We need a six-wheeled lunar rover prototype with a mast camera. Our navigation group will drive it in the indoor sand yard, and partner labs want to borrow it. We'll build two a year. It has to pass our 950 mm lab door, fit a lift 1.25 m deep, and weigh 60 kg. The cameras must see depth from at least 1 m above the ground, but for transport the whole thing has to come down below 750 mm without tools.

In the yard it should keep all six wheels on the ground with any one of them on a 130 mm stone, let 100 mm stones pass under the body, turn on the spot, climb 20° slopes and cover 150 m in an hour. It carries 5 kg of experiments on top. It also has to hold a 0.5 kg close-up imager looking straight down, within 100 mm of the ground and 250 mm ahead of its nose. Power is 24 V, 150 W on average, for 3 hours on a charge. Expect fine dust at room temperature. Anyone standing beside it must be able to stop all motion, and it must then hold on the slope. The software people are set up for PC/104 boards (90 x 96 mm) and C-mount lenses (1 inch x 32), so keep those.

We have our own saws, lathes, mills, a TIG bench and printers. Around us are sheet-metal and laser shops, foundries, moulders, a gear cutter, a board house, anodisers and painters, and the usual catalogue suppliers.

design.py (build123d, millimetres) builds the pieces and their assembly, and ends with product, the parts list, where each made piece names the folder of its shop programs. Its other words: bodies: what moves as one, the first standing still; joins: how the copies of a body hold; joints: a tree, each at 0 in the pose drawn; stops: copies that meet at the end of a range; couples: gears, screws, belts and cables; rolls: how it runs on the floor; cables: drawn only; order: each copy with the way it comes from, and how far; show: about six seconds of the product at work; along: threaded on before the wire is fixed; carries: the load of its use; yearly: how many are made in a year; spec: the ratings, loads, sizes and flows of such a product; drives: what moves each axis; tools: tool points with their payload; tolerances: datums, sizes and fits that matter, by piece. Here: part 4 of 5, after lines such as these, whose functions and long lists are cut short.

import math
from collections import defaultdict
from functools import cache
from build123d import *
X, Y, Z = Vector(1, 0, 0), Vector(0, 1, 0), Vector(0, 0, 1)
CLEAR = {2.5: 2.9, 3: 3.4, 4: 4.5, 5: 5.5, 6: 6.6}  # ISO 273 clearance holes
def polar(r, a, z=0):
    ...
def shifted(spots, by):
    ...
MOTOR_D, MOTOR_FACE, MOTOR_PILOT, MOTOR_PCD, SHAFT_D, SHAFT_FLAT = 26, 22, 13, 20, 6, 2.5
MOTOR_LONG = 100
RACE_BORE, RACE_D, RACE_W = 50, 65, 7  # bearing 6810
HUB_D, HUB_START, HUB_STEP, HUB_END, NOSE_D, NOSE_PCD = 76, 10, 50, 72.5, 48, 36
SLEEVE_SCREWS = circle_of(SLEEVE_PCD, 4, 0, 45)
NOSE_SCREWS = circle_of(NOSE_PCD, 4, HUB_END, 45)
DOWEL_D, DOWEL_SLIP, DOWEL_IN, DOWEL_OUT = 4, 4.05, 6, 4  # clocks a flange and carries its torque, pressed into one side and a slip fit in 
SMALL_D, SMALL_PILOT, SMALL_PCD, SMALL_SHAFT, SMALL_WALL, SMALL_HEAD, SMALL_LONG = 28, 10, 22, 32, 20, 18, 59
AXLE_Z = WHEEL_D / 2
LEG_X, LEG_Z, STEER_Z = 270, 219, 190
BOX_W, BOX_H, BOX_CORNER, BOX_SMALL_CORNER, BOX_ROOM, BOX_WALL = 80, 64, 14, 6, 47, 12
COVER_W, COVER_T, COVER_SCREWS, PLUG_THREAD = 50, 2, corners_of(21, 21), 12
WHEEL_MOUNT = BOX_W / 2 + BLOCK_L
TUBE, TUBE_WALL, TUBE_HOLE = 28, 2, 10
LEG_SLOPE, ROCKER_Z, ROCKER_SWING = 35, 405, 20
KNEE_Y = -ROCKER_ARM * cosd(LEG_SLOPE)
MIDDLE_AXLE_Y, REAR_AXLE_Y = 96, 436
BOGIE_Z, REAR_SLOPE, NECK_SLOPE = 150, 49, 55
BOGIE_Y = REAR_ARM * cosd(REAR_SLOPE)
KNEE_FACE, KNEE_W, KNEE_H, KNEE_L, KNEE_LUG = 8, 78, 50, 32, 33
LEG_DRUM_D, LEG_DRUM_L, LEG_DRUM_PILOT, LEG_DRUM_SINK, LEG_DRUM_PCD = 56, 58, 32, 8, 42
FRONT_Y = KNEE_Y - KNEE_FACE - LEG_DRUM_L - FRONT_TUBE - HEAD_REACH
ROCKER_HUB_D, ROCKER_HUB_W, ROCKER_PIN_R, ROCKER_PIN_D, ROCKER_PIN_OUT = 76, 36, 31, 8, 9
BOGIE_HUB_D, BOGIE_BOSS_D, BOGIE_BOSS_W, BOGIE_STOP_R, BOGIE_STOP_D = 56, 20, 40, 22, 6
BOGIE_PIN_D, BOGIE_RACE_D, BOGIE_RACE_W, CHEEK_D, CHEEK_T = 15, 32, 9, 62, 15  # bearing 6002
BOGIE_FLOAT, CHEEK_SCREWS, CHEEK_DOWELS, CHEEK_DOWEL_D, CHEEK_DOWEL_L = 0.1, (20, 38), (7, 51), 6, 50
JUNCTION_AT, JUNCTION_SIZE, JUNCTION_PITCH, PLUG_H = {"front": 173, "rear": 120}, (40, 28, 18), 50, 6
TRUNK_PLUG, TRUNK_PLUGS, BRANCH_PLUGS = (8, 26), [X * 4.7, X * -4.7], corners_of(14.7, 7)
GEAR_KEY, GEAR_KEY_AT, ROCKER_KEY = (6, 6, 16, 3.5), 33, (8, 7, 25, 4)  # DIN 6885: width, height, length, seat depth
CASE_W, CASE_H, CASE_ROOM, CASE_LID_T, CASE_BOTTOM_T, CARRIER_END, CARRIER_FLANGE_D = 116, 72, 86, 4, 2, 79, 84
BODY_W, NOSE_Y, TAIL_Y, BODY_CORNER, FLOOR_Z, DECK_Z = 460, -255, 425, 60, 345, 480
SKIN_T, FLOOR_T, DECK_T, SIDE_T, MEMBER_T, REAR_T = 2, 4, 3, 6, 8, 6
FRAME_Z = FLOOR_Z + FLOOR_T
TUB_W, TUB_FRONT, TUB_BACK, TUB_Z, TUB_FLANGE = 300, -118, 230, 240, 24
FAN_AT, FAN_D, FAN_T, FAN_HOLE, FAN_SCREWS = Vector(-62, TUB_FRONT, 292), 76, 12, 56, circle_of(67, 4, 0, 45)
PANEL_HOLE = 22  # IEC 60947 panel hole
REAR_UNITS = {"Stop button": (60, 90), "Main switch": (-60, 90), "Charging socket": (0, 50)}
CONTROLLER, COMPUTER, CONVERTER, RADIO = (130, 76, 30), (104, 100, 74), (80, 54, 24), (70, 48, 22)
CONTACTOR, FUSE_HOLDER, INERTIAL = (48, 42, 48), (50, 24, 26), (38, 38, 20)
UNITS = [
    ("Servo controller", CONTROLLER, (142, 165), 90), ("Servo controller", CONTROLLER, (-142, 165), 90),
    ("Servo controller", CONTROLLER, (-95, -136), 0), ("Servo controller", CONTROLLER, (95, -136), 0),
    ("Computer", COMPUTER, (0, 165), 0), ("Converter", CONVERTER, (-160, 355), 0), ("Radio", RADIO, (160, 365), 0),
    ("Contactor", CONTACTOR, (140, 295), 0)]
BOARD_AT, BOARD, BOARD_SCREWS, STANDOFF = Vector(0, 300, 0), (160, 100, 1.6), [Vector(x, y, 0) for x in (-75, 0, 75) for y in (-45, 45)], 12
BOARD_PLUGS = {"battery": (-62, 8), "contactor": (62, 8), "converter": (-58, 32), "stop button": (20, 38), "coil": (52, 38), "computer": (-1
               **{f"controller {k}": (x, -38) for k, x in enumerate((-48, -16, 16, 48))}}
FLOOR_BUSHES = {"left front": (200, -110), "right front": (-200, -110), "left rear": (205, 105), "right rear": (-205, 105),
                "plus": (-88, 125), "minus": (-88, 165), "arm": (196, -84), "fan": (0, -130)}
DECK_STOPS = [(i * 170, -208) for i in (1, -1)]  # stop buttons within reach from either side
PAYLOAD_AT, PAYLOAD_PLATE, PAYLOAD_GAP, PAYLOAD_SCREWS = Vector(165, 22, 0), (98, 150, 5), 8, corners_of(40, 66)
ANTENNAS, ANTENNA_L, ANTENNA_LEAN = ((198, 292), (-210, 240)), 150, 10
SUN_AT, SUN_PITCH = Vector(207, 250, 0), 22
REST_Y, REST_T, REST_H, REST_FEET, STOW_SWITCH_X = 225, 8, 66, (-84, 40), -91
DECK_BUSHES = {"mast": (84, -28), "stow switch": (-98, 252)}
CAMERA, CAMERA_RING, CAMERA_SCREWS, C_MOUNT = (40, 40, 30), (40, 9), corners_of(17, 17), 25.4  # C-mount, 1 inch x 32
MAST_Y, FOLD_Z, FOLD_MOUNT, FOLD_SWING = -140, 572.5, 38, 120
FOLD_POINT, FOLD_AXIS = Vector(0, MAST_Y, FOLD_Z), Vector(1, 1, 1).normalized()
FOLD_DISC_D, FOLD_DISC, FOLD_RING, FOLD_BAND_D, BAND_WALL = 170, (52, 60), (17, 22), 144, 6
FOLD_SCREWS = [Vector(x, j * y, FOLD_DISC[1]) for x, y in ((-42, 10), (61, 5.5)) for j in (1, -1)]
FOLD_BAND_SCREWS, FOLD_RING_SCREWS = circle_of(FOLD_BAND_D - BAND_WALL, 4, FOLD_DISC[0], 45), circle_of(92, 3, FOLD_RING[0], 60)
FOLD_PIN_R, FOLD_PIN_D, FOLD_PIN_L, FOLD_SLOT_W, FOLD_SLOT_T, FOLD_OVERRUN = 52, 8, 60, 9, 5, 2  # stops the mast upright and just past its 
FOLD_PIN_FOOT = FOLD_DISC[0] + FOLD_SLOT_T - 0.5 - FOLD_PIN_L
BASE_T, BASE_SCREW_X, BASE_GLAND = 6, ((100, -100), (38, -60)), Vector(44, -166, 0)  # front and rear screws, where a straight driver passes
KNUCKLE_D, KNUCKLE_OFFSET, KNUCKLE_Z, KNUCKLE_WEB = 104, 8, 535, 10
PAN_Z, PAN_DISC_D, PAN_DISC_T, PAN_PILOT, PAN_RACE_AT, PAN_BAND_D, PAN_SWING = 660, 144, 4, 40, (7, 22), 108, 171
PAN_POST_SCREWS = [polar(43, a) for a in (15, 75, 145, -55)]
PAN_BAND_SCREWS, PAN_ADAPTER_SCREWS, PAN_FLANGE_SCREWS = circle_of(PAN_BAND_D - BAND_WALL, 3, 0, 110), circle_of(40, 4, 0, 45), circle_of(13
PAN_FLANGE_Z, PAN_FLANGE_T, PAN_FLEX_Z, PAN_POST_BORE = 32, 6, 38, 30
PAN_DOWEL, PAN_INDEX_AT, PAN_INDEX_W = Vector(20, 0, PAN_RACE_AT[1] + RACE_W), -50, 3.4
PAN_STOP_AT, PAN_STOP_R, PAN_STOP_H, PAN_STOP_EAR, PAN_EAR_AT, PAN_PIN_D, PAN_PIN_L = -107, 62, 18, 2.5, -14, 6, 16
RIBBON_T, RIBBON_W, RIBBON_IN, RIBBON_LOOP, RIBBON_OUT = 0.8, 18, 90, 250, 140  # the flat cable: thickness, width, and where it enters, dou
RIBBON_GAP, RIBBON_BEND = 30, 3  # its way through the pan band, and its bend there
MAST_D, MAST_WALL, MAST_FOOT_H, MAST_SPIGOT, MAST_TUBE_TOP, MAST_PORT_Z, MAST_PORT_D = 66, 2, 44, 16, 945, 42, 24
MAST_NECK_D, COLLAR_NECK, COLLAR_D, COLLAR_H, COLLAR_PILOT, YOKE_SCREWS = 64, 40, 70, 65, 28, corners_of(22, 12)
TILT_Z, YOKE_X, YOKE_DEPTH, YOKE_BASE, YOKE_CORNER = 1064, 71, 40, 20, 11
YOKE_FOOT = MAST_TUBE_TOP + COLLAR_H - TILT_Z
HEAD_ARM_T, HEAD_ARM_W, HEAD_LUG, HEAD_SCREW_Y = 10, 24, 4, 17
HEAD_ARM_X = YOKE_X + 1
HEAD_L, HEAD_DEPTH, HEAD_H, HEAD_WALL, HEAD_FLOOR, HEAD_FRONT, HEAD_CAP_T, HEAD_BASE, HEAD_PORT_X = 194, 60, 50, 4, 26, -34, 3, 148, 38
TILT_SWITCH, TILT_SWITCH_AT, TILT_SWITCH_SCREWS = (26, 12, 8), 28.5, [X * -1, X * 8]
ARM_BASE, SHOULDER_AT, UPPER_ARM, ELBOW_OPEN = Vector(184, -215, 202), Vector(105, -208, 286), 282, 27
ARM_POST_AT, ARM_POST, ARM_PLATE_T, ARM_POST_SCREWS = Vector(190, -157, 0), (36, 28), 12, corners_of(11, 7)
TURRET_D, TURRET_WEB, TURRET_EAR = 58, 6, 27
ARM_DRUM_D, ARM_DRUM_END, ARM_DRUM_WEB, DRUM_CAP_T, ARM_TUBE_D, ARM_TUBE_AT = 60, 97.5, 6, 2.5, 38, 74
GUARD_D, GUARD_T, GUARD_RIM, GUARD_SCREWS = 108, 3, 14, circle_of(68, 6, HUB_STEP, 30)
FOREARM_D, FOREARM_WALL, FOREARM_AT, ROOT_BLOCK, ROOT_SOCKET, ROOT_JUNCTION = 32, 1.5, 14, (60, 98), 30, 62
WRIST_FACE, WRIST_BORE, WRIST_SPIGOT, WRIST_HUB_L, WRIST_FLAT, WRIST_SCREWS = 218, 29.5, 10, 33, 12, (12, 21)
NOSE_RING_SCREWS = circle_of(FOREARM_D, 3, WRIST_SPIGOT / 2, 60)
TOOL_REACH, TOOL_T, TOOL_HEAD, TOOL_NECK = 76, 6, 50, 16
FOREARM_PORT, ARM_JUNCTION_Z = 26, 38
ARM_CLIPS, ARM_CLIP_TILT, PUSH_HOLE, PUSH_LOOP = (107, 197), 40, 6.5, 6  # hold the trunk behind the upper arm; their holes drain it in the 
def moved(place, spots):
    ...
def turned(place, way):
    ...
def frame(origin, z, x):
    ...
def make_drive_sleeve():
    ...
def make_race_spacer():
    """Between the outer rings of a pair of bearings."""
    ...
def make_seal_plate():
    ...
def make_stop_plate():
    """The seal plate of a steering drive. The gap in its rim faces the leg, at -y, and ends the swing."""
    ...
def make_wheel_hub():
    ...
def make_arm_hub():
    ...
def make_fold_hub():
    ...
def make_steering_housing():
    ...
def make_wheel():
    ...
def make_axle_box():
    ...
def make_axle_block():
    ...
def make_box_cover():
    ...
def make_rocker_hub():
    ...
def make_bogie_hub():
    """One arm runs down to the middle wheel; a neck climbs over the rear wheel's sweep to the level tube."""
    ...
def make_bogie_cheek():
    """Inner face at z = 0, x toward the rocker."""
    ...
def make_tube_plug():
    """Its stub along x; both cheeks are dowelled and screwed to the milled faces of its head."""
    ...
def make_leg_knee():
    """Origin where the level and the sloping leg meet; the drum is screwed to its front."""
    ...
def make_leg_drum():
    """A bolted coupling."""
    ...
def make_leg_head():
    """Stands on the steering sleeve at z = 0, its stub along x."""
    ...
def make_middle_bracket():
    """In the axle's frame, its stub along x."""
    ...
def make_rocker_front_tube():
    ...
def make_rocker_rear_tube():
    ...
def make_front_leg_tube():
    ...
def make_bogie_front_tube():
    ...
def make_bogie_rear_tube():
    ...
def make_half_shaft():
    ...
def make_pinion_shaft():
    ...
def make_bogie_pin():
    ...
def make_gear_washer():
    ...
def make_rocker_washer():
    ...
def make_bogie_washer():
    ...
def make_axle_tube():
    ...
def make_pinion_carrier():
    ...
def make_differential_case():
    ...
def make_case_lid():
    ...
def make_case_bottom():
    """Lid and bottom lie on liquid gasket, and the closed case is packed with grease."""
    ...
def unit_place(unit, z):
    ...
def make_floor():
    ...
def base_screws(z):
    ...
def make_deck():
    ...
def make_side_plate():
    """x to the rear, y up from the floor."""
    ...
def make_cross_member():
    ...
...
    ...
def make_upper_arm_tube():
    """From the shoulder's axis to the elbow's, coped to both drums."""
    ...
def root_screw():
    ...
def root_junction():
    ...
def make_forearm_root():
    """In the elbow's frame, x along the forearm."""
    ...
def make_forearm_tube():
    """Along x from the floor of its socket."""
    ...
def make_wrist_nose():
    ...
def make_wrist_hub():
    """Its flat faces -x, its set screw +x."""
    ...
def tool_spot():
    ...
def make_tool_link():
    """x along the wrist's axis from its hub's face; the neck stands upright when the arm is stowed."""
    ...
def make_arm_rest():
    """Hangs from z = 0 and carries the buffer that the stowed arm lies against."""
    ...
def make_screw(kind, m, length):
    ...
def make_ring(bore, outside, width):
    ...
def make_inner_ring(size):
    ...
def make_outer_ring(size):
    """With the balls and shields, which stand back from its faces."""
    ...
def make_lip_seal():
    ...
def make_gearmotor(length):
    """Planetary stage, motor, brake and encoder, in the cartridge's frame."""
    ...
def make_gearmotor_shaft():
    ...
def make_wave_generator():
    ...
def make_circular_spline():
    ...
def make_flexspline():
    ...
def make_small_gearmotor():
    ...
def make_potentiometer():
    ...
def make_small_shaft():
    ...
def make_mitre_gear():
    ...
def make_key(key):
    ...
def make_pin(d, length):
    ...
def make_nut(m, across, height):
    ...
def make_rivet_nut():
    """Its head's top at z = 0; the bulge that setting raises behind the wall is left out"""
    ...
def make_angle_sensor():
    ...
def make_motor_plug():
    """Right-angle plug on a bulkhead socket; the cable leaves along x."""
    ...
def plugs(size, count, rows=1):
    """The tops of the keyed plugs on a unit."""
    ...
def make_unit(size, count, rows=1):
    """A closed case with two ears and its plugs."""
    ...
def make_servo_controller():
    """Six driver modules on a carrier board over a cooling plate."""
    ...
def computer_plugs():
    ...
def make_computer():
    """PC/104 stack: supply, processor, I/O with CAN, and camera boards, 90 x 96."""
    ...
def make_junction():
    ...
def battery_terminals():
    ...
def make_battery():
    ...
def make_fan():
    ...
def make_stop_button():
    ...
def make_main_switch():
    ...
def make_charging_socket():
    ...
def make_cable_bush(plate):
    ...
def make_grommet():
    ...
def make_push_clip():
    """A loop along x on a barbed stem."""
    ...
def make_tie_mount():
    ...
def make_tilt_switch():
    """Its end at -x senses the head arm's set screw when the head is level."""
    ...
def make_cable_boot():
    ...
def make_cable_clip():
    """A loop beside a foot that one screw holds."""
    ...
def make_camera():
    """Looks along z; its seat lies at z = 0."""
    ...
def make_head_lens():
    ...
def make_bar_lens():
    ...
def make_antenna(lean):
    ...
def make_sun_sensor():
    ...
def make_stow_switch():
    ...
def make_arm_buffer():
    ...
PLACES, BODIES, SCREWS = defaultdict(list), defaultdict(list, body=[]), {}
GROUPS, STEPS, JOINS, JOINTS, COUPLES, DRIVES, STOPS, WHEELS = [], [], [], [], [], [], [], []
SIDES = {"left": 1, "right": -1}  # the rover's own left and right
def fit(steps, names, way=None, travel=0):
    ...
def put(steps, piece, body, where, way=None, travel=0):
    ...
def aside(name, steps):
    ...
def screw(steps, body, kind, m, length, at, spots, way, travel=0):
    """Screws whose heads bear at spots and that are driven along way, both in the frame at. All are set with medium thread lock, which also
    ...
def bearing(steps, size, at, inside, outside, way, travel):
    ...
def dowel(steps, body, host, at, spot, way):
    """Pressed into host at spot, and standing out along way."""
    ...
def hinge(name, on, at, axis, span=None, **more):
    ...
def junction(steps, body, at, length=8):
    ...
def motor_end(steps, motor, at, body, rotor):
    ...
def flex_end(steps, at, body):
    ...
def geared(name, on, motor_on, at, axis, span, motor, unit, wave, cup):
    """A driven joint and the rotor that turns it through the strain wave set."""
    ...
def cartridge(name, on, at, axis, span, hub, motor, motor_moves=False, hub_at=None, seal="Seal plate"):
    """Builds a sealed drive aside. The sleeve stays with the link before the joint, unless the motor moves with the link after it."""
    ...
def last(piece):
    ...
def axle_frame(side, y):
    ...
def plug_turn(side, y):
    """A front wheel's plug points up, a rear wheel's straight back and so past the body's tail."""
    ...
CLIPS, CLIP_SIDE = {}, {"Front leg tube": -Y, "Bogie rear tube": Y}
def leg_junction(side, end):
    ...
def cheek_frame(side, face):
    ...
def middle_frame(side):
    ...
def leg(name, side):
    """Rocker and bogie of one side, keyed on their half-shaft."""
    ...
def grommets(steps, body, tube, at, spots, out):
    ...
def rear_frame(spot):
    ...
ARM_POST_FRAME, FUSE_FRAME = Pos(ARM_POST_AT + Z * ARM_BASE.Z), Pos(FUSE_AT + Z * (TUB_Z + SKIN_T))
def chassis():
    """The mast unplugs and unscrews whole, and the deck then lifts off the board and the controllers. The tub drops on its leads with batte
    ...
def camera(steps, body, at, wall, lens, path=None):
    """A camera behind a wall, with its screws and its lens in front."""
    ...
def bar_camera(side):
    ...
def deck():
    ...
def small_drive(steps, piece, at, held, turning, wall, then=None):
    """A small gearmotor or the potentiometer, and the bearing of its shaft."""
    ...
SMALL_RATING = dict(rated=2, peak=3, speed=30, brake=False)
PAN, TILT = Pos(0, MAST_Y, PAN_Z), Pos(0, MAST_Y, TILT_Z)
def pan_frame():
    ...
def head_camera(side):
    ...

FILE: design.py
def mast():
    """Built aside, and screwed through the deck into the cross members."""
    steps, fold, column = [], fold_frame(), column_frame()
    put(steps, "Mast base", "body", Pos(0, 0, DECK_Z))
    put(steps, "Mast column", "body", column, Z, 10)
    put(steps, "Column rib", "body", column * Rot(90, 0, 0), Z, 10)
    screw(steps, "body", "Sunk", 5, 16, column, shifted(column_screws(), Z * -BASE_T), Z)

    drum = []
    fit(drum, cartridge("mast fold", "body", fold, -FOLD_AXIS, [0, FOLD_SWING], "Fold hub", "Joint", True))
    put(drum, "Fold band", "body", fold, FOLD_AXIS, 140)
    screw(drum, "body", "Button", 3, 16, fold, shifted(FOLD_BAND_SCREWS, Z * (FOLD_DISC[1] - FOLD_DISC[0])), -Z)
    fit(steps, aside("mast hinge", drum), FOLD_AXIS, 30)
    screw(steps, "body", "Cap", 4, 16, fold, shifted(FOLD_SCREWS, Z * (FOLD_DISC[0] - FOLD_DISC[1])), Z)
    knuckle = []
    name = put(knuckle, "Mast knuckle", "mast fold", knuckle_frame())
    stop = put(knuckle, "Fold stop pin", "mast fold", fold * Pos(FOLD_PIN_R, 0, FOLD_PIN_FOOT), -FOLD_AXIS, 25)
    JOINS.append([stop, name, "press"])
    STOPS.append({"joint": "mast fold", "at": 0, "between": [stop, last("Fold hub")]})
    junction(knuckle, "mast fold", knuckle_junction())
    put(knuckle, "Fold ring", "mast fold", fold, -FOLD_AXIS, 45)
    screw(knuckle, "mast fold", "Cap", 4, 12, fold, shifted(FOLD_RING_SCREWS, Z * (FOLD_RING[1] - FOLD_RING[0])), -Z)
    fit(steps, aside("mast knuckle", knuckle), FOLD_AXIS, 110)
    screw(steps, "mast fold", "Cap", 4, 20, fold, shifted(SLEEVE_SCREWS, Z * -KNUCKLE_WEB), Z)

    pillar, hub, foot, pan, drive = [], [], [], "head pan", pan_frame()
    name = put(pillar, "Pan post", "mast fold", PAN)
    put(pillar, "Pan band", "mast fold", PAN, Z, 30)
    screw(pillar, "mast fold", "Sunk", 3, 10, PAN, PAN_BAND_SCREWS, Z)
    stop = put(pillar, "Pan stop", "mast fold", PAN * Rot(0, 0, PAN_STOP_AT), Z, 25)
    screw(pillar, "mast fold", "Sunk", 4, 12, PAN, [polar(PAN_STOP_R, PAN_STOP_AT)], Z)
    screw(pillar, "mast fold", "Button", 2.5, 8, PAN, pan_ear_screws(PAN_STOP_AT), -polar(1, PAN_STOP_AT + PAN_EAR_AT))
    dowel(pillar, "mast fold", name, PAN, PAN_DOWEL, Z)
    fit(steps, aside("pan post", pillar), Z, 10)
    screw(steps, "mast fold", "Sunk", 4, 12, PAN, shifted(PAN_POST_SCREWS, Z * PAN_DISC_T), -Z)
    shell = put(hub, "Pan hub", pan, PAN)
    pin = put(hub, "Pan stop pin", pan, PAN * Pos(polar(PAN_STOP_R, PAN_STOP_AT + 180, PAN_FLANGE_Z - PAN_PIN_L)), Z, 20)
    JOINS.append([pin, shell, "press"])
    STOPS.extend({"joint": pan, "at": way * PAN_SWING, "between": [pin, stop]} for way in (1, -1))
    for z in PAN_RACE_AT:
        JOINS.append([bearing(hub, "6810", PAN * Pos(0, 0, z), "mast fold", pan, Z, 30)[0], name, "press"])
        if z == PAN_RACE_AT[0]:
            put(hub, "Race spacer", pan, PAN * Pos(0, 0, z + RACE_W), Z, 25)
            put(hub, "Pan spacer", "mast fold", PAN * Pos(0, 0, z + RACE_W), Z, 25)
    fit(steps, aside("pan hub", hub), Z, 35)
    put(steps, "Pan adapter", "mast fold", PAN, Z, 15)
    screw(steps, "mast fold", "Cap", 4, 16, PAN, shifted(PAN_ADAPTER_SCREWS, Z * (PAN_FLEX_Z - 3)), -Z)
    cup = flex_end(steps, drive, "mast fold")
    put(foot, "Mast foot", pan, PAN)
    unit, wave = motor_end(foot, "Wheel", drive, pan, pan + " rotor")
    geared(pan, "mast fold", pan, drive, Z, [-PAN_SWING, PAN_SWING], "Wheel", unit, wave, cup)
    fit(steps, aside("mast foot", foot), Z, 50)
    screw(steps, pan, "Sunk", 4, 12, PAN, shifted(PAN_FLANGE_SCREWS, Z * (PAN_FLANGE_Z + PAN_FLANGE_T)), -Z)
    junction(steps, pan, PAN * mast_junction())
    tube_at = PAN * Pos(0, 0, PAN_FLANGE_Z + MAST_FOOT_H)
    tube = put(steps, "Mast tube", pan, tube_at, Z, 120)
    collar = put(steps, "Mast collar", pan, Pos(0, MAST_Y, MAST_TUBE_TOP), Z, 25)
    JOINS.append([collar, tube, "glue"])
    for spot in mast_tube_screws():
        screw(steps, pan, "Button", 3, 6, tube_at, [spot], -Vector(spot.X, spot.Y).normalized())

    tilt, head = "head tilt", []
    yoke = put(steps, "Yoke", pan, TILT, Z, 10)
    screw(steps, pan, "Cap", 4, 25, TILT, shifted(YOKE_SCREWS, Z * (YOKE_FOOT + YOKE_BASE - 5)), -Z)
    unit = small_drive(steps, "Small gearmotor", TILT * trunnion(-1), pan, tilt, yoke, Z * 50)
    DRIVES.append({"joint": tilt, "by": unit, **SMALL_RATING})
    small_drive(steps, "Potentiometer", TILT * trunnion(1), pan, tilt, yoke, Z * 50)
    for side, length in ((1, 12), (-1, 8)):  # the left set screw stands out of its hub as the tilt switch's target
        arm = TILT * frame(X * (side * HEAD_ARM_X), X * side, Y * side)
        put(steps, "Head arm", tilt, arm, X * side, 15)
        screw(steps, tilt, "Set", 4, length, arm, [(0, -SHAFT_FLAT - length, HEAD_ARM_T / 2)], Y)
    put(steps, "Tilt switch", pan, TILT * tilt_switch(), X, 12)
    screw(steps, pan, "Button", 2.5, 10, TILT * tilt_switch(), shifted(TILT_SWITCH_SCREWS, Z * (TILT_SWITCH[2] - 2)), -Z)
    tube = put(head, "Head tube", tilt, TILT)
    grommets(head, tilt, tube, TILT, head_ports(), -Z)
    for side in (1, -1):
        camera(head, tilt, head_camera(side), HEAD_WALL, "Head lens", [Y * (CAMERA_RING[1] + 1), X * (side * 50)])
        put(head, "Head cap", tilt, TILT * frame(head_middle() + X * (side * HEAD_L / 2), X * side, Y), X * side, 15)
    screw(head, tilt, "Sunk", 3, 10, TILT, head_cap_screws(), -Y)
    fit(steps, aside("head", head), Z, 15)
    screw(steps, tilt, "Cap", 3, 8, TILT, head_screws(HEAD_FLOOR - HEAD_LUG), Z, 110)
    hinge(tilt, pan, TILT.position, X, [-30, 60])
    fit(STEPS, aside("mast", steps), Z, 20)
    screw(STEPS, "body", "Cap", 4, 16, Pos(0, 0, DECK_Z), base_screws(BASE_T), -Z)
    JOINS.append([put(STEPS, "Cable boot", "body", Pos(BASE_GLAND + Z * (DECK_Z + BASE_T)), Z, 15), "Deck-1", "snap"])


BASE_FRAME = Pos(ARM_BASE)
SHOULDER_FRAME = frame(SHOULDER_AT, -Y, X)
UPPER_FRAME = SHOULDER_FRAME * Pos(-UPPER_ARM, 0, ARM_TUBE_AT)
ELBOW_FRAME = frame(SHOULDER_AT - X * UPPER_ARM, -Y, X) * Rot(0, 0, -ELBOW_OPEN)
WRIST_FRAME = ELBOW_FRAME * frame((WRIST_FACE, 0, FOREARM_AT), X, Z)
LINK_FRAME = ELBOW_FRAME * Pos(WRIST_FACE + SMALL_WALL + 1, 0, FOREARM_AT - WRIST_FLAT - TOOL_T)
IMAGER_FRAME = LINK_FRAME * Pos(tool_spot()) * Rot(0, 0, ELBOW_OPEN)


def arm():
    """Built aside from the wrist to the base, and screwed under its post."""
    wrist, forearm, hand, upper, limb = [], [], [], [], []
    way = turned(ELBOW_FRAME, X)
    nose = put(wrist, "Wrist nose", "elbow", WRIST_FRAME)
    DRIVES.append({"joint": "wrist", "by": small_drive(wrist, "Small gearmotor", WRIST_FRAME, "elbow", "wrist", nose), **SMALL_RATING})
    hub = WRIST_FRAME * Pos(0, 0, SMALL_WALL + 1)
    put(wrist, "Wrist hub", "wrist", hub, way, 15)
    screw(wrist, "wrist", "Set", 4, 8, hub, [(SHAFT_FLAT + 8, 0, 6)], -X)
    root = put(forearm, "Forearm root", "elbow", ELBOW_FRAME)
    socket_at = ELBOW_FRAME * Pos(ROOT_BLOCK[1] - ROOT_SOCKET, 0, FOREARM_AT)
    tube = put(forearm, "Forearm tube", "elbow", socket_at, way, 35)
    grommets(forearm, "elbow", tube, socket_at, [(ROOT_SOCKET + FOREARM_PORT, 0, -FOREARM_D / 2)], -Z)
    screw(forearm, "elbow", "Button", 4, 6, ELBOW_FRAME, [root_screw()], -Z)
    fit(forearm, aside("wrist", wrist), way, 80)
    JOINS.append([tube, root, "glue"])
    for spot in NOSE_RING_SCREWS:
        screw(forearm, "elbow", "Button", 3, 6, WRIST_FRAME, [spot], -Vector(spot.X, spot.Y).normalized())
    put(hand, "Tool link", "wrist", LINK_FRAME)
    imager = camera(hand, "wrist", IMAGER_FRAME, TOOL_T, "Head lens")
    fit(forearm, aside("imager", hand), Y, 50)
    screw(forearm, "wrist", "Cap", 3, 10, LINK_FRAME, [(x, 0, 0) for x in WRIST_SCREWS], Z)
    junction(forearm, "elbow", ELBOW_FRAME * root_junction())

    tube = put(upper, "Upper arm tube", "shoulder", UPPER_FRAME)
    for at, side in ((SHOULDER_FRAME, 1), (ELBOW_FRAME, -1)):
        JOINS.append([put(upper, "Arm drum", "shoulder", at, X * side, 20), tube, "weld"])  # TIG fillet with 5356 filler, which anodises evenly
    fit(limb, aside("upper arm", upper))
    for clip in arm_clips():
        JOINS.append([put(limb, "Push clip", "shoulder", UPPER_FRAME * clip, turned(UPPER_FRAME * clip, Z), 10), tube, "snap"])
    joints = (("shoulder", "arm base", SHOULDER_FRAME, [-80, 80], False, -75), ("elbow", "shoulder", ELBOW_FRAME, [0, 210], True, 215 + ELBOW_OPEN))
    for name, on, at, span, motor_moves, slot in joints:
        guarded, cap = [], at * Pos(0, 0, ARM_DRUM_END + DRUM_CAP_T) * Rot(0, 0, slot)
        fit(guarded, cartridge(name, on, at, Y, span, "Arm hub", "Joint", motor_moves))
        put(guarded, "Guard ring", "shoulder", at, -Y, 45)
        screw(guarded, "shoulder", "Button", 3, 8, at, shifted(GUARD_SCREWS, Z * GUARD_T), -Z)
        fit(limb, aside(name + " joint", guarded), Y, 30)
        screw(limb, "shoulder", "Cap", 4, 16, at, shifted(NOSE_SCREWS, Z * ARM_DRUM_WEB), -Z)
        put(limb, "Drum cap", "shoulder", cap, -Y, 25)
        screw(limb, "shoulder", "Cap", 4, 20, cap, [(0, 0, -6)], -Z)
    fit(limb, aside("forearm", forearm), Y, 150)
    screw(limb, "elbow", "Cap", 4, 20, ELBOW_FRAME, shifted(SLEEVE_SCREWS, Z * -ARM_PLATE_T), Z)

    turret = []
    fit(turret, cartridge("arm base", "body", BASE_FRAME, Z, [0, 75], "Arm hub", "Joint"))  # at 90 the upper arm would graze the left steering motor
    put(turret, "Arm foot", "body", BASE_FRAME, -Z, 85)
    screw(turret, "body", "Cap", 4, 20, BASE_FRAME, shifted(SLEEVE_SCREWS, Z * -ARM_PLATE_T), Z)
    put(turret, "Shoulder bracket", "arm base", BASE_FRAME, Z, 30)
    screw(turret, "arm base", "Cap", 4, 16, BASE_FRAME, shifted(NOSE_SCREWS, Z * TURRET_WEB), -Z)
    fit(turret, aside("arm links", limb), -Y, 150)
    screw(turret, "arm base", "Cap", 4, 20, SHOULDER_FRAME, shifted(SLEEVE_SCREWS, Z * -ARM_PLATE_T), Z)
    fit(STEPS, aside("arm", turret), -Z, 200)
    screw(STEPS, "body", "Cap", 5, 20, BASE_FRAME, shifted(ARM_POST_SCREWS, post_offset() - Z * ARM_PLATE_T), Z)
    hinge("wrist", "elbow", WRIST_FRAME.position, way, [-150, 150])
    return imager


chassis()
IMAGER = arm()
for leg_name, leg_side in SIDES.items():
    leg(leg_name, leg_side)  # the controller keeps a rear corner straight while its rocker and bogie together lift it by more than 30 degrees
deck()
mast()
# The arm works with its base at ARM_OUT, where the left rocker passes it from stop to stop. The controller keeps it off the nose, and lets the base
# go farther only with the wheels braked and the pinions' sensors showing that rocker level or lower at the front.
ARM_OUT = 50
FIRST = {"mast fold": {"head pan": 90}, "shoulder": {"arm base": ARM_OUT, "elbow": 90}, "elbow": {"arm base": ARM_OUT}, "wrist": {"arm base": ARM_OUT, "elbow": 90}}
for joint in JOINTS:
    joint.update({"after": FIRST[joint["name"]]} if joint["name"] in FIRST else {})


# The harness

CREAM, RED, DARK = "#ddd6bb plastic", "#b3231b plastic", "black rubber"
CABLES, BEND = [], 4.5  # corners are rounded to this many diameters


def on(body, *spots):
    return [(body, Vector(s)) for s in spots]


def cable(d, finish, *runs):
    """A cable through the corners of its runs, each run on one body."""
    bodies, spots = zip(*(corner for run in runs for corner in run))
    legs = [b - a for a, b in zip(spots, spots[1:])]
    wanted = [0, *(BEND * d * math.tan(math.radians(a.get_angle(b)) / 2) for a, b in zip(legs, legs[1:])), 0]
    room = [min(1, leg.length / max(wanted[k] + wanted[k + 1], 1)) for k, leg in enumerate(legs)]
    through = [(bodies[0], spots[0], legs[0])]
    for k in range(1, len(legs)):
        back = wanted[k] * min(room[k - 1], room[k])
        through += [(bodies[k], spots[k] + leg.normalized() * (way * back), leg) for leg, way in ((legs[k - 1], -1), (legs[k], 1))]
    through.append((bodies[-1], spots[-1], legs[-1]))
    trace(d, finish, [p for p, after in zip(through, [*through[1:], None]) if not after or (after[1] - p[1]).length > 0.5])


def trace(d, finish, through):
    CABLES.append({"d": d, "finish": finish, "through": [[body, [round(v, 2) for v in spot], [round(v, 3) for v in way.normalized()]] for body, spot, way in through]})


def level(spot, z):
    return Vector(Vector(spot).X, Vector(spot).Y, z)


def up(spot, z, *then):
    """From a plug straight up to z, and on at that height."""
    return on("body", spot, level(spot, z), *(level(s, z) for s in then))


def over(d, finish, start, end, z, *by):
    cable(d, finish, up(start, z, *by), up(end, z)[::-1])


def sockets(k, spots):
    return moved(unit_place(UNITS[k], FRAME_Z), spots)


def on_board(name, x=0):
    return BOARD_AT + Vector(*BOARD_PLUGS[name], FLOOR_Z + STANDOFF + BOARD[2]) + X * x


def junction_plugs(at):
    """The tops of its two trunk plugs and of its four branch plugs."""
    return [moved(at, shifted(spots, Z * (JUNCTION_SIZE[2] + PLUG_H))) for spots in (TRUNK_PLUGS, BRANCH_PLUGS)]


def rear_unit(piece, x=0):
    return moved(rear_frame(REAR_UNITS[piece]), [(x, 0, -30)])[0]


LEFT_REAR, RIGHT_REAR, RIGHT_FRONT, LEFT_FRONT = (sockets(k, plugs(CONTROLLER, 5)) for k in range(4))
PORTS = sockets(4, computer_plugs())
WINDOW_Z = 448  # over the axle tubes and through the cross members' windows
# Screened flexing cable of 0.14 mm2 cores: 10 for a drive with a brake, 8 for one without, 3 for a sensor, and a supply pair and a coaxial line for a camera
BRAKED, UNBRAKED, THIN, TAPED = 5, 4.5, 3, 8
TRUNKS = {"front": 7.2, "rear": 9, "mast": 9, "arm": 9.5, "elbow": 7.5}  # 20, 33, 34, 36 and 22 cores; in the arm's, the base's and the shoulder's encoders share a supply pair, as 38 cores would overfill the 37-way plug


def supply():
    converter, radio, contactor = (sockets(k, plugs(UNITS[k][1], count)) for k, count in ((5, 4), (6, 4), (7, 3)))
    plus, minus, charge = shifted(battery_terminals(), Z * (TUB_Z + SKIN_T))
    fuses, plus_bush, minus_bush = moved(FUSE_FRAME, plugs(FUSE_HOLDER, 4)), Vector(FLOOR_BUSHES["plus"]), Vector(FLOOR_BUSHES["minus"])
    for d, terminal, fuse in ((4.5, plus, fuses[0]), (4, charge, fuses[3])):
        cable(d, RED, on("body", terminal, terminal + Y * 25), up(fuse, terminal.Z)[::-1])

    def service_loop(x, z, bush, top):
        """Lies in the tub, and lets it down to the ground."""
        return on("body", (x, 210, z), (110, 210, z), (110, bush.Y, z), level(bush, z), level(bush, top))

    switch_in, switch_out = rear_unit("Main switch", -5), rear_unit("Main switch", 5)
    cable(4.5, RED, up(fuses[1], 302), service_loop(fuses[1].X, 302, plus_bush, 425), on("body", (-95, 230, 425), switch_in - Y * 60, switch_in))
    cable(4.5, RED, on("body", switch_out), up(on_board("battery", 3.6), switch_out.Z)[::-1])
    cable(4.5, DARK, on("body", minus, minus + Y * 22, (minus.X + 22, 140, 312)), service_loop(minus.X + 22, 312, minus_bush - X * 3, 400), up(on_board("battery", -3.6), 400)[::-1])
    socket_back = rear_unit("Charging socket")
    cable(4, DARK, up(fuses[2], 322), service_loop(fuses[2].X, 322, minus_bush + X * 3, socket_back.Z), on("body", (-70, 240, socket_back.Z), socket_back - Y * 41, socket_back))
    over(4.5, RED, on_board("contactor", -3.6), contactor[0], 425)
    over(4.5, RED, on_board("contactor", 3.6), contactor[1], 432)
    over(3, DARK, on_board("coil"), contactor[2], 420)
    cable(3, DARK, up(on_board("stop button"), 439), on("body", rear_unit("Stop button") - Y * 22, rear_unit("Stop button")))
    left, right = (Vector(*spot, DECK_Z - 30) for spot in DECK_STOPS)  # the board puts them in series with the rear one
    cable(3, DARK, up(on_board("front stops"), 458, (185, 200), (185, -95)), on("body", left + Vector(5, 0, -20), left + X * 5))
    cable(3, DARK, on("body", left - X * 5, left - Vector(5, 0, 20), right - Z * 20, right))
    over(5, DARK, on_board("controller 0"), RIGHT_REAR[4], 418)
    over(5, DARK, on_board("controller 3"), LEFT_REAR[4], 418)
    over(5, DARK, on_board("controller 1"), RIGHT_FRONT[2], 441, (-76, 225), (-76, -70))
    over(5, DARK, on_board("controller 2"), LEFT_FRONT[2], 441, (76, 225), (76, -70))
    over(4, DARK, on_board("converter"), converter[3], 400)
    over(4, DARK, converter[2], PORTS[12], WINDOW_Z)
    over(3, DARK, converter[1], radio[0], 412, (-100, 372), (100, 372))
    fan, bush = FAN_AT + polar(FAN_D / 2, 0) - Y * (FAN_T / 2), Vector(FLOOR_BUSHES["fan"])
    cable(3, DARK, up(converter[0], 455, (-170, 100), (-170, -80), bush), on("body", level(bush, fan.Z), fan))
    over(3, DARK, on_board("computer"), PORTS[13], WINDOW_Z)
    over(3, DARK, on_board("start"), PORTS[10], 458)
    over(4, CREAM, PORTS[15], radio[1], WINDOW_Z)
    for plug, antenna, z in ((radio[3], ANTENNAS[0], 430), (radio[2], ANTENNAS[1], 458)):
        cable(3, DARK, up(plug, z, antenna), on("body", (*antenna, DECK_Z - 8)))


def signals():
    over(4, CREAM, PORTS[11], LEFT_REAR[3], WINDOW_Z)
    over(4, CREAM, LEFT_REAR[2], LEFT_FRONT[1], WINDOW_Z, (112, 110), (100, -70))
    over(4, CREAM, LEFT_FRONT[0], RIGHT_FRONT[4], 405)
    over(4, CREAM, RIGHT_FRONT[1], RIGHT_REAR[2], WINDOW_Z, (-112, -70), (-112, 110))
    inertial = Vector(plugs(INERTIAL, 1)[0].X, 5.5, ROCKER_Z + CASE_H / 2 + CASE_LID_T + INERTIAL[2] + PLUG_H / 2)
    cable(3, CREAM, on("body", inertial, inertial + Y * 14, (40, 30, 458), (70, 40, 455), (70, 85, 455)), up(PORTS[2], 455)[::-1])
    for side, port in ((1, PORTS[1]), (-1, PORTS[0])):
        sensor = Vector(-8, side * (CARRIER_END + 11), ROCKER_Z)
        way = [(-8, 104, ROCKER_Z), (-8, 104, WINDOW_Z)] if side > 0 else [(-8, -108, ROCKER_Z), (-64, -108, 430), (-64, -80, WINDOW_Z), (-64, 85, WINDOW_Z)]
        cable(3, CREAM, on("body", sensor, *way), up(port, WINDOW_Z)[::-1])
    cable(3, CREAM, up(PORTS[14], 452, SUN_AT), on("body", SUN_AT + Z * DECK_Z))
    switch, bush = Vector(STOW_SWITCH_X - 7, REST_Y + 12, DECK_Z + REST_H + 20), Vector(DECK_BUSHES["stow switch"])
    cable(3, CREAM, up(PORTS[8], 452, bush), on("body", level(bush, switch.Z), switch))
    for side, port, way in ((1, PORTS[3], [(56, -196, 512)]), (-1, PORTS[7], [(-50, -207, 530), (16, -200, 512)])):
        back, boot = moved(bar_camera(side), [(0, 0, -CAMERA[2] - 4), (0, 0, -CAMERA[2] - 20)]), BASE_GLAND + X * (2 * side)
        cable(3, CREAM, on("body", *back, *way, level(boot, 507), level(boot, 455)), up(port, 455, (84 + 4 * side, 85), (84 + 4 * side, -70))[::-1])


def motor_plug(axle, back, turn=0):
    """The plug's mouth and a point in front of it."""
    return moved(axle * Rot(0, 0, turn), [(24, 0, back - COVER_T - 9), (52, 0, back - COVER_T - 9)])


def motor_lead(body, axle, back):
    cable(BRAKED, DARK, on(body, *moved(axle, [(0, 0, back - COVER_T + 10), (0, 0, WHEEL_MOUNT + MOTOR_FACE - MOTOR_LONG)])))


def mirrored(side, *spots):
    return [Vector(side * x, y, z) for x, y, z in spots]


def leg_trunk(name, side, end, controller, *loop):
    """From its controller through the floor and up between body and rocker; gives the junction's upper and lower branch plugs, the inner ones first, and their way."""
    box, bush = leg_junction(side, end), Vector(FLOOR_BUSHES[f"{name} {end}"])
    (trunks, branches), out, (*hanging, arch) = junction_plugs(box), turned(box, Z), mirrored(side, *loop)
    cable(TRUNKS[end], CREAM, up(controller, 420, bush), on("body", level(bush, hanging[0].Z), *hanging), on(name + " rocker", arch, trunks[1] + out * 8 * TRUNKS[end], trunks[1]))
    return [sorted(row, key=lambda s: abs(s.X)) for row in (branches[2:], branches[:2])], out


def front_harness(name, side):
    """Down beside the leg and under its drum; the wheel's lead, wrapped in tape, has a loop for the steering."""
    rocker, steering, axle, clip = name + " rocker", name + " front steering", axle_frame(side, FRONT_Y), CLIPS["Front leg tube", side]
    (_, lower), out = leg_trunk(name, side, "front", LEFT_FRONT[4] if side > 0 else RIGHT_FRONT[0], (243, -110, 290), (243, -130, 352))

    def to_clip(plug, rise, x, z):
        return on(rocker, plug, plug + out * rise, *mirrored(side, (x - 4, -256, 274), (x - 2, -184, 178), (x + 4, -335, 178)), clip + Vector(0, 42, z))

    cap = Vector(side * (LEG_X - MOTOR_D / 2), FRONT_Y, STEER_Z + MOTOR_LONG - MOTOR_FACE - 4.5)
    cable(BRAKED, CREAM, to_clip(lower[0], 30, 238, 4.5), on(rocker, clip + Vector(0, -20, 4.5), *mirrored(side, (214, FRONT_Y + 28, 212), (218, FRONT_Y - 4, cap.Z)), cap))
    mouth, before = motor_plug(axle, -BOX_W / 2)
    loop = on(rocker, clip + Vector(0, -2, -2.5), clip + Vector(0, -48, -2.5), *mirrored(side, (158, clip.Y + 16, 234), (158, FRONT_Y - 22, 214)))
    cable(TAPED, CREAM, to_clip(lower[1], 52, 246, -2.5), loop, on(steering, level(before, 190), mouth))
    motor_lead(steering, axle, -BOX_W / 2)
    y, inner, outer, top = KNEE_Y - KNEE_FACE - LEG_DRUM_L - 3, LEG_X - TUBE / 2 - 2, LEG_X + TUBE / 2 + 2, LEG_Z + TUBE / 2 + 2
    cable(1.2, CREAM, on(rocker, *mirrored(side, (LEG_X, y, top), (outer, y, top), (outer, y, top - TUBE - 4), (inner - 1, y, 173), (inner - 18, y, 173), (inner, y, top), (LEG_X - 1, y, top))))  # lacing cord


def rear_harness(name, side):
    """What the suspension lifts past the floor runs outside the body's width or behind its tail."""
    rocker, swing, steering, axle, clip = name + " rocker", name + " bogie", name + " rear steering", axle_frame(side, REAR_AXLE_Y), CLIPS["Bogie rear tube", side]
    (upper, lower), out = leg_trunk(name, side, "rear", LEFT_REAR[0] if side > 0 else RIGHT_REAR[0], (243, 164, 255), (243, 78, 412))

    def to_clip(plug, rise, z):
        """A free arch over the bogie's pivot."""
        return on(rocker, plug, plug + out * rise, *mirrored(side, (abs(plug.X), 262, 326))) + on(swing, *mirrored(side, (abs(clip.X), 270, clip.Z + z)), clip + Vector(0, 22, z))

    tail = Vector(side * LEG_X, REAR_AXLE_Y, STEER_Z + MOTOR_LONG - MOTOR_FACE)
    cable(BRAKED, CREAM, to_clip(lower[1], 70, 3.5), on(swing, tail + Vector(-side * 12, -14, 42), tail + Vector(0, 10, 36), tail))
    mouth, before = motor_plug(axle, -BOX_W / 2, plug_turn(side, REAR_AXLE_Y))
    cable(BRAKED, CREAM, to_clip(lower[0], 62, -3), on(swing, *mirrored(side, (246, REAR_AXLE_Y + 75, 240))), on(steering, *mirrored(side, (250, REAR_AXLE_Y + 100, AXLE_Z)), before, mouth))
    motor_lead(steering, axle, -BOX_W / 2)

    mouth, before = motor_plug(middle_frame(side), -TUBE / 2)
    cable(BRAKED, CREAM, on(rocker, upper[0], upper[0] + out * 24, *mirrored(side, (238, 165, 310), (226, BOGIE_Y + 6, BOGIE_Z + 24))), on(swing, *mirrored(side, (226, BOGIE_Y - 30, 128)), before, mouth))
    motor_lead(swing, middle_frame(side), -TUBE / 2)
    sensor = moved(cheek_frame(side, side), [(19, 0, CHEEK_T + 7)])[0]
    cable(THIN, CREAM, on(rocker, upper[1], upper[1] + out * 20, *mirrored(side, (LEG_X + 30, 146, 300), (LEG_X + 36, 140, 244)), sensor))


def ribbon(start, end):
    """A flat cable. It is bonded flat on the pan post's disc, where the stop pin passes over it, and is folded on edge in the band's gap.
    It is bonded to the pan band where it enters and to the hub where it leaves. Between them it doubles back, and this loop rolls 76 degrees either way."""
    fold, pan, centre = "mast fold", "head pan", PAN.position + Z * (PAN_DISC_T + 1 + RIBBON_W / 2)
    outer, inner, top = PAN_BAND_D / 2 - BAND_WALL - RIBBON_T, HUB_D / 2 + RIBBON_T, end.Z + 10

    def arc(body, r, angles, way):
        return [(body, centre + polar(r, a), polar(1, a + way)) for a in angles]

    turn = centre + polar((outer + inner) / 2, RIBBON_LOOP) + polar((outer - inner) / 2, RIBBON_LOOP + 90)
    foot = centre + polar(inner + 2, RIBBON_OUT - 8, 10)
    flat = PAN.position + Vector(RIBBON_GAP / 2, 0, PAN_DISC_T + RIBBON_T / 2 + 0.1)
    trace(RIBBON_T, "#b8741a plastic", [
        (fold, start, Y), (fold, start + Vector(8, 12, 16), Z), (fold, flat + Y * (PAN_DISC_D / 2 + RIBBON_BEND), -Y), (fold, flat + Y * (outer + RIBBON_BEND), -Y),
        (fold, flat + Vector(0, outer, RIBBON_BEND), Z), (fold, flat + Vector(-RIBBON_W / 2, outer, RIBBON_W / 2), -X),
        *arc(fold, outer, range(RIBBON_IN, RIBBON_LOOP + 1, 20), 90), (fold, turn, -polar(1, RIBBON_LOOP)), *arc(pan, inner, range(RIBBON_LOOP, RIBBON_OUT - 1, -22), -90),
        (pan, foot, Z), (pan, level(foot, end.Z), Z), (pan, level((foot + end) / 2, top), level(end - foot, 0)), (pan, end, -Z)])


def mast_harness():
    fold, pan, tilt, bush = "mast fold", "head pan", "head tilt", Vector(DECK_BUSHES["mast"])
    (upper, lower), branches = junction_plugs(knuckle_junction())
    trunks, spots = junction_plugs(PAN * mast_junction())
    # Trunk and camera lead stand in a bow behind the hinge, which takes up the fold
    for d, start, x, plug in ((TRUNKS["mast"], up(RIGHT_FRONT[3], 440, (-30, -104), (84, -104), bush + X * 2), 2, lower), (4, up(PORTS[4], WINDOW_Z, (-40, 85), (80, 85), bush - X * 4.6), -4.6, branches[3])):
        cable(d, CREAM, start, on("body", level(bush + X * x, 535), (74 + x, 55, 565), (plug.X + 10, 45, plug.Z)), on(fold, plug + Y * 40, plug))
    tail = moved(fold_frame(), [(0, 0, MOTOR_FACE - MOTOR_LONG - 30), (0, 0, MOTOR_FACE - MOTOR_LONG)])
    cable(BRAKED, CREAM, on(fold, branches[0], branches[0] + Y * 40, tail[0] + Vector(-20, 36, 0), *tail))
    ribbon(upper, trunks[1])

    def up_the_mast(plug, x):
        port = Vector(x, MAST_Y + MAST_D / 2 - MAST_WALL / 2, PAN_Z + PAN_FLANGE_Z + MAST_FOOT_H + MAST_PORT_Z)
        return on(pan, plug, plug + Z * 26, port + Vector(0, 12, -12), port + Vector(0, -11, 11), port + Vector(0, -11, 80))

    def neck(x, y):
        return on(pan, (x, MAST_Y + y, MAST_TUBE_TOP - 30), (x, MAST_Y + y, TILT_Z + YOKE_FOOT + YOKE_BASE + 10))

    motor, inner = Vector(0, MAST_Y, PAN_Z + pan_level(MOTOR_FACE - MOTOR_LONG)), YOKE_X - SMALL_WALL
    cable(BRAKED, CREAM, up_the_mast(trunks[0], 0)[:-1], on(pan, motor + Vector(0, 26, 22), motor + Vector(0, -8, 22), motor - Y * 8))
    cable(UNBRAKED, DARK, up_the_mast(spots[1], 4.8), neck(3, -4)[:1], on(pan, *moved(TILT, [(3, -4, -30), (30, -4, -26), (28, 0, 0), (SMALL_LONG - inner, 0, 0)])))
    cable(THIN, CREAM, up_the_mast(spots[0], 8), neck(7, 2), on(pan, *moved(TILT, [(26, 6, -24), (26, 4, 0), (inner - 10, 4, 0)])))
    switch = moved(TILT * tilt_switch(), [(TILT_SWITCH[0] / 2, 0, 4), (TILT_SWITCH[0] / 2 + 12, 0, 4)])
    cable(2.6, DARK, on(pan, *switch, *moved(TILT, [(YOKE_X + 4, 28, -50), (20, 28, -28), (20, -4, -22), (20, -4, 0), (inner - 10, -4, 0)])))  # goes on in the potentiometer's lead
    strap = moved(TILT, [(-HEAD_ARM_X - 3, -8, -9), (-HEAD_ARM_X - 3, -26, -22), (-56, -26, -31), (-30, -14, YOKE_FOOT + YOKE_BASE + 2), (-YOKE_SCREWS[0].X, -12, YOKE_FOOT + YOKE_BASE + 1)])
    cable(2.6, DARK, on(tilt, strap[0]), on(pan, *strap[1:]))  # bonds the head to the yoke past the bearings
    for side, plug, x in ((1, spots[3], -4), (-1, spots[2], -7.2)):
        port, height = side * HEAD_PORT_X, head_middle().Z
        cable(THIN, CREAM, up_the_mast(plug, x), neck(x, 3), on(pan, *moved(TILT, [(side * 14, 36, -16)])),
              on(tilt, *moved(TILT, [(port, 26, 2), (port, 14, 16), (port, 14, height), (port + side * 16, 6, height), (side * (HEAD_BASE / 2 - 5), 2, height)])))


def arm_harness():
    base, bush = "arm base", Vector(FLOOR_BUSHES["arm"])
    (upper, lower), spots = junction_plugs(ARM_POST_FRAME * post_junction())
    cable(TRUNKS["arm"], CREAM, up(LEFT_FRONT[3], 430, bush + X * 1.6), on("body", level(bush + X * 1.6, lower.Z), lower))
    cable(THIN, CREAM, up(PORTS[6], WINDOW_Z, (66, 85), (66, -72), bush - X * 4.8), on("body", level(bush - X * 4.8, spots[0].Z), spots[0]))
    tail = moved(BASE_FRAME, [(0, MOTOR_D / 2, MOTOR_FACE - MOTOR_LONG + 4.5)])[0]
    cable(BRAKED, CREAM, on("body", spots[3], spots[3] + Y * 24, (tail.X, -110, tail.Z), tail))
    tail = moved(SHOULDER_FRAME, [(MOTOR_D / 2, 0, MOTOR_FACE - MOTOR_LONG + 4.5)])[0]
    cable(BRAKED, CREAM, on("body", spots[1], spots[1] + Y * 20, (162, -99, 332), (162, -178, 310)), on(base, (144, -172, 268), (144, tail.Y, tail.Z), tail))

    # The elbow's trunk lies round the turret and round the elbow's motor, and both turns unwind as the arm opens; it has a slack bow behind the shoulder
    (trunk, _), elbow = junction_plugs(ELBOW_FRAME * root_junction())
    leave, enter = (moved(UPPER_FRAME * clip, [Z * PUSH_LOOP])[0] for clip in arm_clips())
    cable(TRUNKS["elbow"], DARK, on("body", upper, upper + Y * 26, (226, -95, 292), (220, -170, 282)), on(base, (220, -254, 280), (150, -254, 324), (150, -172, 326), (80, -146, 322), (44, -180, 312)),
          on("shoulder", enter + X * 36, leave - X * 32, (-124, -166, 326)), on("elbow", (-210, -158, 326), (-210, -152, 250), (-165, -124, 236), trunk + Y * 46, trunk))
    tail = moved(ELBOW_FRAME, [(MOTOR_D / 2, 0, MOTOR_FACE - MOTOR_LONG + 4.5), (34, 0, MOTOR_FACE - MOTOR_LONG + 4.5)])
    cable(BRAKED, CREAM, on("elbow", elbow[2], Vector(elbow[2].X, tail[1].Y, elbow[2].Z), tail[0]))
    port = ROOT_BLOCK[1] + FOREARM_PORT
    cable(UNBRAKED, CREAM, on("elbow", elbow[0], elbow[0] + Y * 20, *moved(ELBOW_FRAME, [(port, 0, -56), (port, 0, FOREARM_AT + 3), (WRIST_FACE - SMALL_LONG, 0, FOREARM_AT + 3)])))
    back = moved(IMAGER_FRAME, [(0, 0, -CAMERA[2] - 22), (0, 0, -CAMERA[2] - 4)])
    cable(THIN, CREAM, on("elbow", elbow[1], elbow[1] + Y * 20, *moved(ELBOW_FRAME, [(140, 8, -10), (200, 0, -10), (240, -10, -50)])), on("wrist", *back))


supply()
signals()
for leg_name, leg_side in SIDES.items():
    front_harness(leg_name, leg_side)
    rear_harness(leg_name, leg_side)
mast_harness()
arm_harness()


def copies(piece, shape):
    return [where * shape for where in PLACES[piece]]


def screws(piece):
    return copies(piece, make_screw(*SCREWS[piece]))


if __name__ == "__main__":
    assembly = Compound(children=[
        *copies("Wheel", make_wheel()),  # Wheel
        *copies("Wheel hub", make_wheel_hub()),  # Wheel hub
        *copies("Seal plate", make_seal_plate()),  # Seal plate
        *copies("Stop plate", make_stop_plate()),  # Stop plate
        *copies("Axle block", make_axle_block()),  # Axle block
        *copies("Leg head", make_leg_head()),  # Leg head
        *copies("Leg drum", make_leg_drum()),  # Leg drum
        *copies("Leg knee", make_leg_knee()),  # Leg knee
        *copies("Rocker hub", make_rocker_hub()),  # Rocker hub
        *copies("Bogie hub", make_bogie_hub()),  # Bogie hub

        *copies("Bogie cheek", make_bogie_cheek()),  # Bogie cheek
        *copies("Middle bracket", make_middle_bracket()),  # Middle bracket
        *copies("Tube plug", make_tube_plug()),  # Tube plug
        *copies("Rocker front tube", make_rocker_front_tube()),  # Rocker front tube
        *copies("Rocker rear tube", make_rocker_rear_tube()),  # Rocker rear tube
        *copies("Front leg tube", make_front_leg_tube()),  # Front leg tube
        *copies("Bogie front tube", make_bogie_front_tube()),  # Bogie front tube
        *copies("Bogie rear tube", make_bogie_rear_tube()),  # Bogie rear tube
        *copies("Axle tube", make_axle_tube()),  # Axle tube
        *copies("Pan hub", make_pan_hub()),  # Pan hub
        *copies("Steering housing", make_steering_housing()),  # Steering housing
        *copies("Axle box", make_axle_box()),  # Axle box
        *copies("Side plate", make_side_plate()),  # Side plate
        *copies("Rear plate", make_rear_plate()),  # Rear plate
        *copies("Floor", make_floor()),  # Floor
        *copies("Deck", make_deck()),  # Deck
        *copies("Deck cover", make_deck_cover()),  # Deck cover
        *copies("Mast base", make_mast_base()),  # Mast base
        *copies("Arm rest", make_arm_rest()),  # Arm rest
        *copies("Head tube", make_head_tube()),  # Head tube
        *copies("Head cap", make_head_cap()),  # Head cap
        *copies("Camera bar", make_camera_bar()),  # Camera bar
        *copies("Bar foot", make_bar_foot()),  # Bar foot
        *copies("Nose panel", make_nose_panel()),  # Nose panel
        *copies("Belly tub", make_belly_tub()),  # Belly tub
        *copies("Box cover", make_box_cover()),  # Box cover
        *copies("Payload plate", make_payload_plate()),  # Payload plate
        *copies("Drive sleeve", make_drive_sleeve()),  # Drive sleeve
        *copies("Race spacer", make_race_spacer()),  # Race spacer
        *copies("Arm hub", make_arm_hub()),  # Arm hub
        *copies("Fold hub", make_fold_hub()),  # Fold hub
        *copies("Differential case", make_differential_case()),  # Differential case
        *copies("Case lid", make_case_lid()),  # Case lid
        *copies("Case bottom", make_case_bottom()),  # Case bottom
        *copies("Pinion carrier", make_pinion_carrier()),  # Pinion carrier
        *copies("Cross member", make_cross_member()),  # Cross member
        *copies("Tie bar", make_tie_bar()),  # Tie bar
        *copies("Mast rest", make_mast_rest()),  # Mast rest
        *copies("Mast column", make_mast_column()),  # Mast column
        *copies("Column rib", make_column_rib()),  # Column rib
        *copies("Fold ring", make_fold_ring()),  # Fold ring
        *copies("Mast knuckle", make_mast_knuckle()),  # Mast knuckle
        *copies("Pan post", make_pan_post()),  # Pan post
        *copies("Pan spacer", make_pan_spacer()),  # Pan spacer
        *copies("Pan stop", make_pan_stop()),  # Pan stop
        *copies("Pan adapter", make_pan_adapter()),  # Pan adapter
        *copies("Mast foot", make_mast_foot()),  # Mast foot
        *copies("Mast tube", make_mast_tube()),  # Mast tube
        *copies("Mast collar", make_mast_collar()),  # Mast collar
        *copies("Yoke", make_yoke()),  # Yoke
        *copies("Head arm", make_head_arm()),  # Head arm
        *copies("Arm post", make_arm_post()),  # Arm post
        *copies("Arm backing", make_arm_backing()),  # Arm backing
        *copies("Arm foot", make_arm_foot()),  # Arm foot
        *copies("Shoulder bracket", make_shoulder_bracket()),  # Shoulder bracket
        *copies("Arm drum", make_arm_drum()),  # Arm drum
        *copies("Drum cap", make_drum_cap()),  # Drum cap
        *copies("Guard ring", make_guard_ring()),  # Guard ring
        *copies("Upper arm tube", make_upper_arm_tube()),  # Upper arm tube
        *copies("Forearm root", make_forearm_root()),  # Forearm root
        *copies("Forearm tube", make_forearm_tube()),  # Forearm tube
        *copies("Wrist nose", make_wrist_nose()),  # Wrist nose
        *copies("Wrist hub", make_wrist_hub()),  # Wrist hub
        *copies("Tool link", make_tool_link()),  # Tool link
        *copies("Half shaft", make_half_shaft()),  # Half shaft
        *copies("Gear washer", make_gear_washer()),  # Gear washer
        *copies("Rocker washer", make_rocker_washer()),  # Rocker washer
        *copies("Bogie washer", make_bogie_washer()),  # Bogie washer
        *copies("Pinion shaft", make_pinion_shaft()),  # Pinion shaft
        *copies("Bogie pin", make_bogie_pin()),  # Bogie pin
        *copies("Tripod block", make_tripod_block()),  # Tripod block
        *copies("Tie block", make_tie_block()),  # Tie block
        *copies("Fold band", make_fold_band()),  # Fold band
        *copies("Pan band", make_pan_band()),  # Pan band
        *copies("Power board", make_power_board()),  # Power board
        *copies("Wheel gearmotor", make_gearmotor(MOTOR_LONG)),  # Wheel gearmotor
        *copies("Wheel gearmotor shaft", make_gearmotor_shaft()),  # Wheel gearmotor shaft
        *copies("Joint gearmotor", make_gearmotor(MOTOR_LONG)),  # Joint gearmotor
        *copies("Joint gearmotor shaft", make_gearmotor_shaft()),  # Joint gearmotor shaft
        *copies("Small gearmotor", make_small_gearmotor()),  # Small gearmotor
        *copies("Small gearmotor shaft", make_small_shaft()),  # Small gearmotor shaft
        *copies("Potentiometer", make_potentiometer()),  # Potentiometer
        *copies("Potentiometer shaft", make_small_shaft()),  # Potentiometer shaft
        *copies("Wave generator", make_wave_generator()),  # Wave generator
        *copies("Circular spline", make_circular_spline()),  # Circular spline
        *copies("Flexspline", make_flexspline()),  # Flexspline
        *copies("Inner ring 6810", make_inner_ring("6810")),  # Inner ring 6810
        *copies("Outer ring 6810", make_outer_ring("6810")),  # Outer ring 6810
        *copies("Inner ring 6005", make_inner_ring("6005")),  # Inner ring 6005
        *copies("Inner ring 6002", make_inner_ring("6002")),  # Inner ring 6002
        *copies("Inner ring 686", make_inner_ring("686")),  # Inner ring 686
        *copies("Outer ring 6005", make_outer_ring("6005")),  # Outer ring 6005
        *copies("Outer ring 6002", make_outer_ring("6002")),  # Outer ring 6002
        *copies("Outer ring 686", make_outer_ring("686")),  # Outer ring 686
        *copies("Lip seal", make_lip_seal()),  # Lip seal
        *copies("Mitre gear", make_mitre_gear()),  # Mitre gear
        *copies("Gear key", make_key(GEAR_KEY)),  # Gear key
        *copies("Rocker key", make_key(ROCKER_KEY)),  # Rocker key
        *copies("Rocker stop pin", make_pin(ROCKER_PIN_D, ROCKER_HUB_W + ROCKER_PIN_OUT)),  # Rocker stop pin
        *copies("Bogie stop pin", make_pin(BOGIE_STOP_D, 36)),  # Bogie stop pin
        *copies("Fold stop pin", make_pin(FOLD_PIN_D, FOLD_PIN_L)),  # Fold stop pin
        *copies("Pan stop pin", make_pin(PAN_PIN_D, PAN_PIN_L)),  # Pan stop pin
        *copies("Cheek dowel", make_pin(CHEEK_DOWEL_D, CHEEK_DOWEL_L)),  # Cheek dowel
        *copies("Dowel pin", make_pin(DOWEL_D, DOWEL_IN + DOWEL_OUT)),  # Dowel pin
        *copies("Sensor magnet", make_pin(6, 3)),  # Sensor magnet
        *copies("Standoff", make_ring(3, 4.2, STANDOFF)),  # Standoff
        *copies("Plug nut", make_nut(PLUG_THREAD, 18, 6)),  # Plug nut
        *copies("Antenna nut", make_nut(6, 10, 3)),  # Antenna nut
        *copies("Fuse holder nut", make_nut(4, 7, 3.2)),  # Fuse holder nut
        *copies("Rivet nut", make_rivet_nut()),  # Rivet nut
        *copies("Panel nut", make_nut(PANEL_HOLE, 27, 5)),  # Panel nut
        *copies("Spacer", make_ring(CLEAR[3], 8, PAYLOAD_GAP)),  # Spacer
        *copies("Angle sensor", make_angle_sensor()),  # Angle sensor
        *copies("Motor plug", make_motor_plug()),  # Motor plug
        *copies("Harness junction", make_junction()),  # Harness junction
        *copies("Floor bush", make_cable_bush(FLOOR_T)),  # Floor bush
        *copies("Deck bush", make_cable_bush(DECK_T)),  # Deck bush
        *copies("Cable boot", make_cable_boot()),  # Cable boot
        *copies("Grommet", make_grommet()),  # Grommet
        *copies("Cable clip", make_cable_clip()),  # Cable clip
        *copies("Push clip", make_push_clip()),  # Push clip
        *copies("Tie mount", make_tie_mount()),  # Tie mount
        *copies("Servo controller", make_servo_controller()),  # Servo controller
        *copies("Computer", make_computer()),  # Computer
        *copies("Converter", make_unit(CONVERTER, 4)),  # Converter
        *copies("Radio", make_unit(RADIO, 4)),  # Radio
        *copies("Contactor", make_unit(CONTACTOR, 3)),  # Contactor
        *copies("Fuse holder", make_unit(FUSE_HOLDER, 4)),  # Fuse holder
        *copies("Inertial unit", make_unit(INERTIAL, 1)),  # Inertial unit
        *copies("Battery", make_battery()),  # Battery
        *copies("Fan", make_fan()),  # Fan
        *copies("Stop button", make_stop_button()),  # Stop button
        *copies("Main switch", make_main_switch()),  # Main switch
        *copies("Charging socket", make_charging_socket()),  # Charging socket
        *copies("Camera", make_camera()),  # Camera
        *copies("Head lens", make_head_lens()),  # Head lens
        *copies("Bar lens", make_bar_lens()),  # Bar lens
        *copies("Antenna", make_antenna(0)),  # Antenna
        *copies("Hinged antenna", make_antenna(ANTENNA_LEAN)),  # Hinged antenna
        *copies("Sun sensor", make_sun_sensor()),  # Sun sensor
        *copies("Stow switch", make_stow_switch()),  # Stow switch
        *copies("Tilt switch", make_tilt_switch()),  # Tilt switch
        *copies("Arm buffer", make_arm_buffer()),  # Arm buffer
        *screws("Button screw M2.5x8"),  # Button screw M2.5x8
        *screws("Button screw M2.5x10"),  # Button screw M2.5x10
        *screws("Button screw M2.5x20"),  # Button screw M2.5x20
        *screws("Button screw M3x6"),  # Button screw M3x6
        *screws("Button screw M3x8"),  # Button screw M3x8
        *screws("Button screw M3x10"),  # Button screw M3x10
        *screws("Button screw M3x16"),  # Button screw M3x16
        *screws("Button screw M4x6"),  # Button screw M4x6
        *screws("Button screw M4x8"),  # Button screw M4x8
        *screws("Button screw M4x10"),  # Button screw M4x10
        *screws("Button screw M4x12"),  # Button screw M4x12
        *screws("Button screw M4x16"),  # Button screw M4x16
        *screws("Button screw M5x12"),  # Button screw M5x12
        *screws("Button screw M6x16"),  # Button screw M6x16
        *screws("Cap screw M2.5x20"),  # Cap screw M2.5x20
        *screws("Cap screw M3x8"),  # Cap screw M3x8
        *screws("Cap screw M3x10"),  # Cap screw M3x10
        *screws("Cap screw M3x12"),  # Cap screw M3x12
        *screws("Cap screw M4x12"),  # Cap screw M4x12
        *screws("Cap screw M4x16"),  # Cap screw M4x16
        *screws("Cap screw M4x20"),  # Cap screw M4x20
        *screws("Cap screw M4x25"),  # Cap screw M4x25
        *screws("Cap screw M4x30"),  # Cap screw M4x30
        *screws("Cap screw M4x60"),  # Cap screw M4x60
        *screws("Cap screw M5x12"),  # Cap screw M5x12
        *screws("Cap screw M5x16"),  # Cap screw M5x16
        *screws("Cap screw M5x20"),  # Cap screw M5x20
        *screws("Cap screw M5x25"),  # Cap screw M5x25
        *screws("Cap screw M5x30"),  # Cap screw M5x30
        *screws("Set screw M4x8"),  # Set screw M4x8
        *screws("Set screw M4x12"),  # Set screw M4x12
        *screws("Sunk screw M3x6"),  # Sunk screw M3x6
        *screws("Sunk screw M3x10"),  # Sunk screw M3x10
        *screws("Sunk screw M3x12"),  # Sunk screw M3x12
        *screws("Sunk screw M3x16"),  # Sunk screw M3x16
        *screws("Sunk screw M4x12"),  # Sunk screw M4x12
        *screws("Sunk screw M5x16"),  # Sunk screw M5x16
    ])


ALU, SHEET, STEEL, STAINLESS, BRASS, ACETAL = "aluminium 6061-T6", "aluminium 5052-H32", "alloy steel 42CrMo4", "stainless steel 303", "brass C360", "acetal (POM)"
GREY, SILVER, BLACK, IVORY = "#a3a5a8 paint", "anodised aluminium", "black anodised", "#e4e0cc paint"
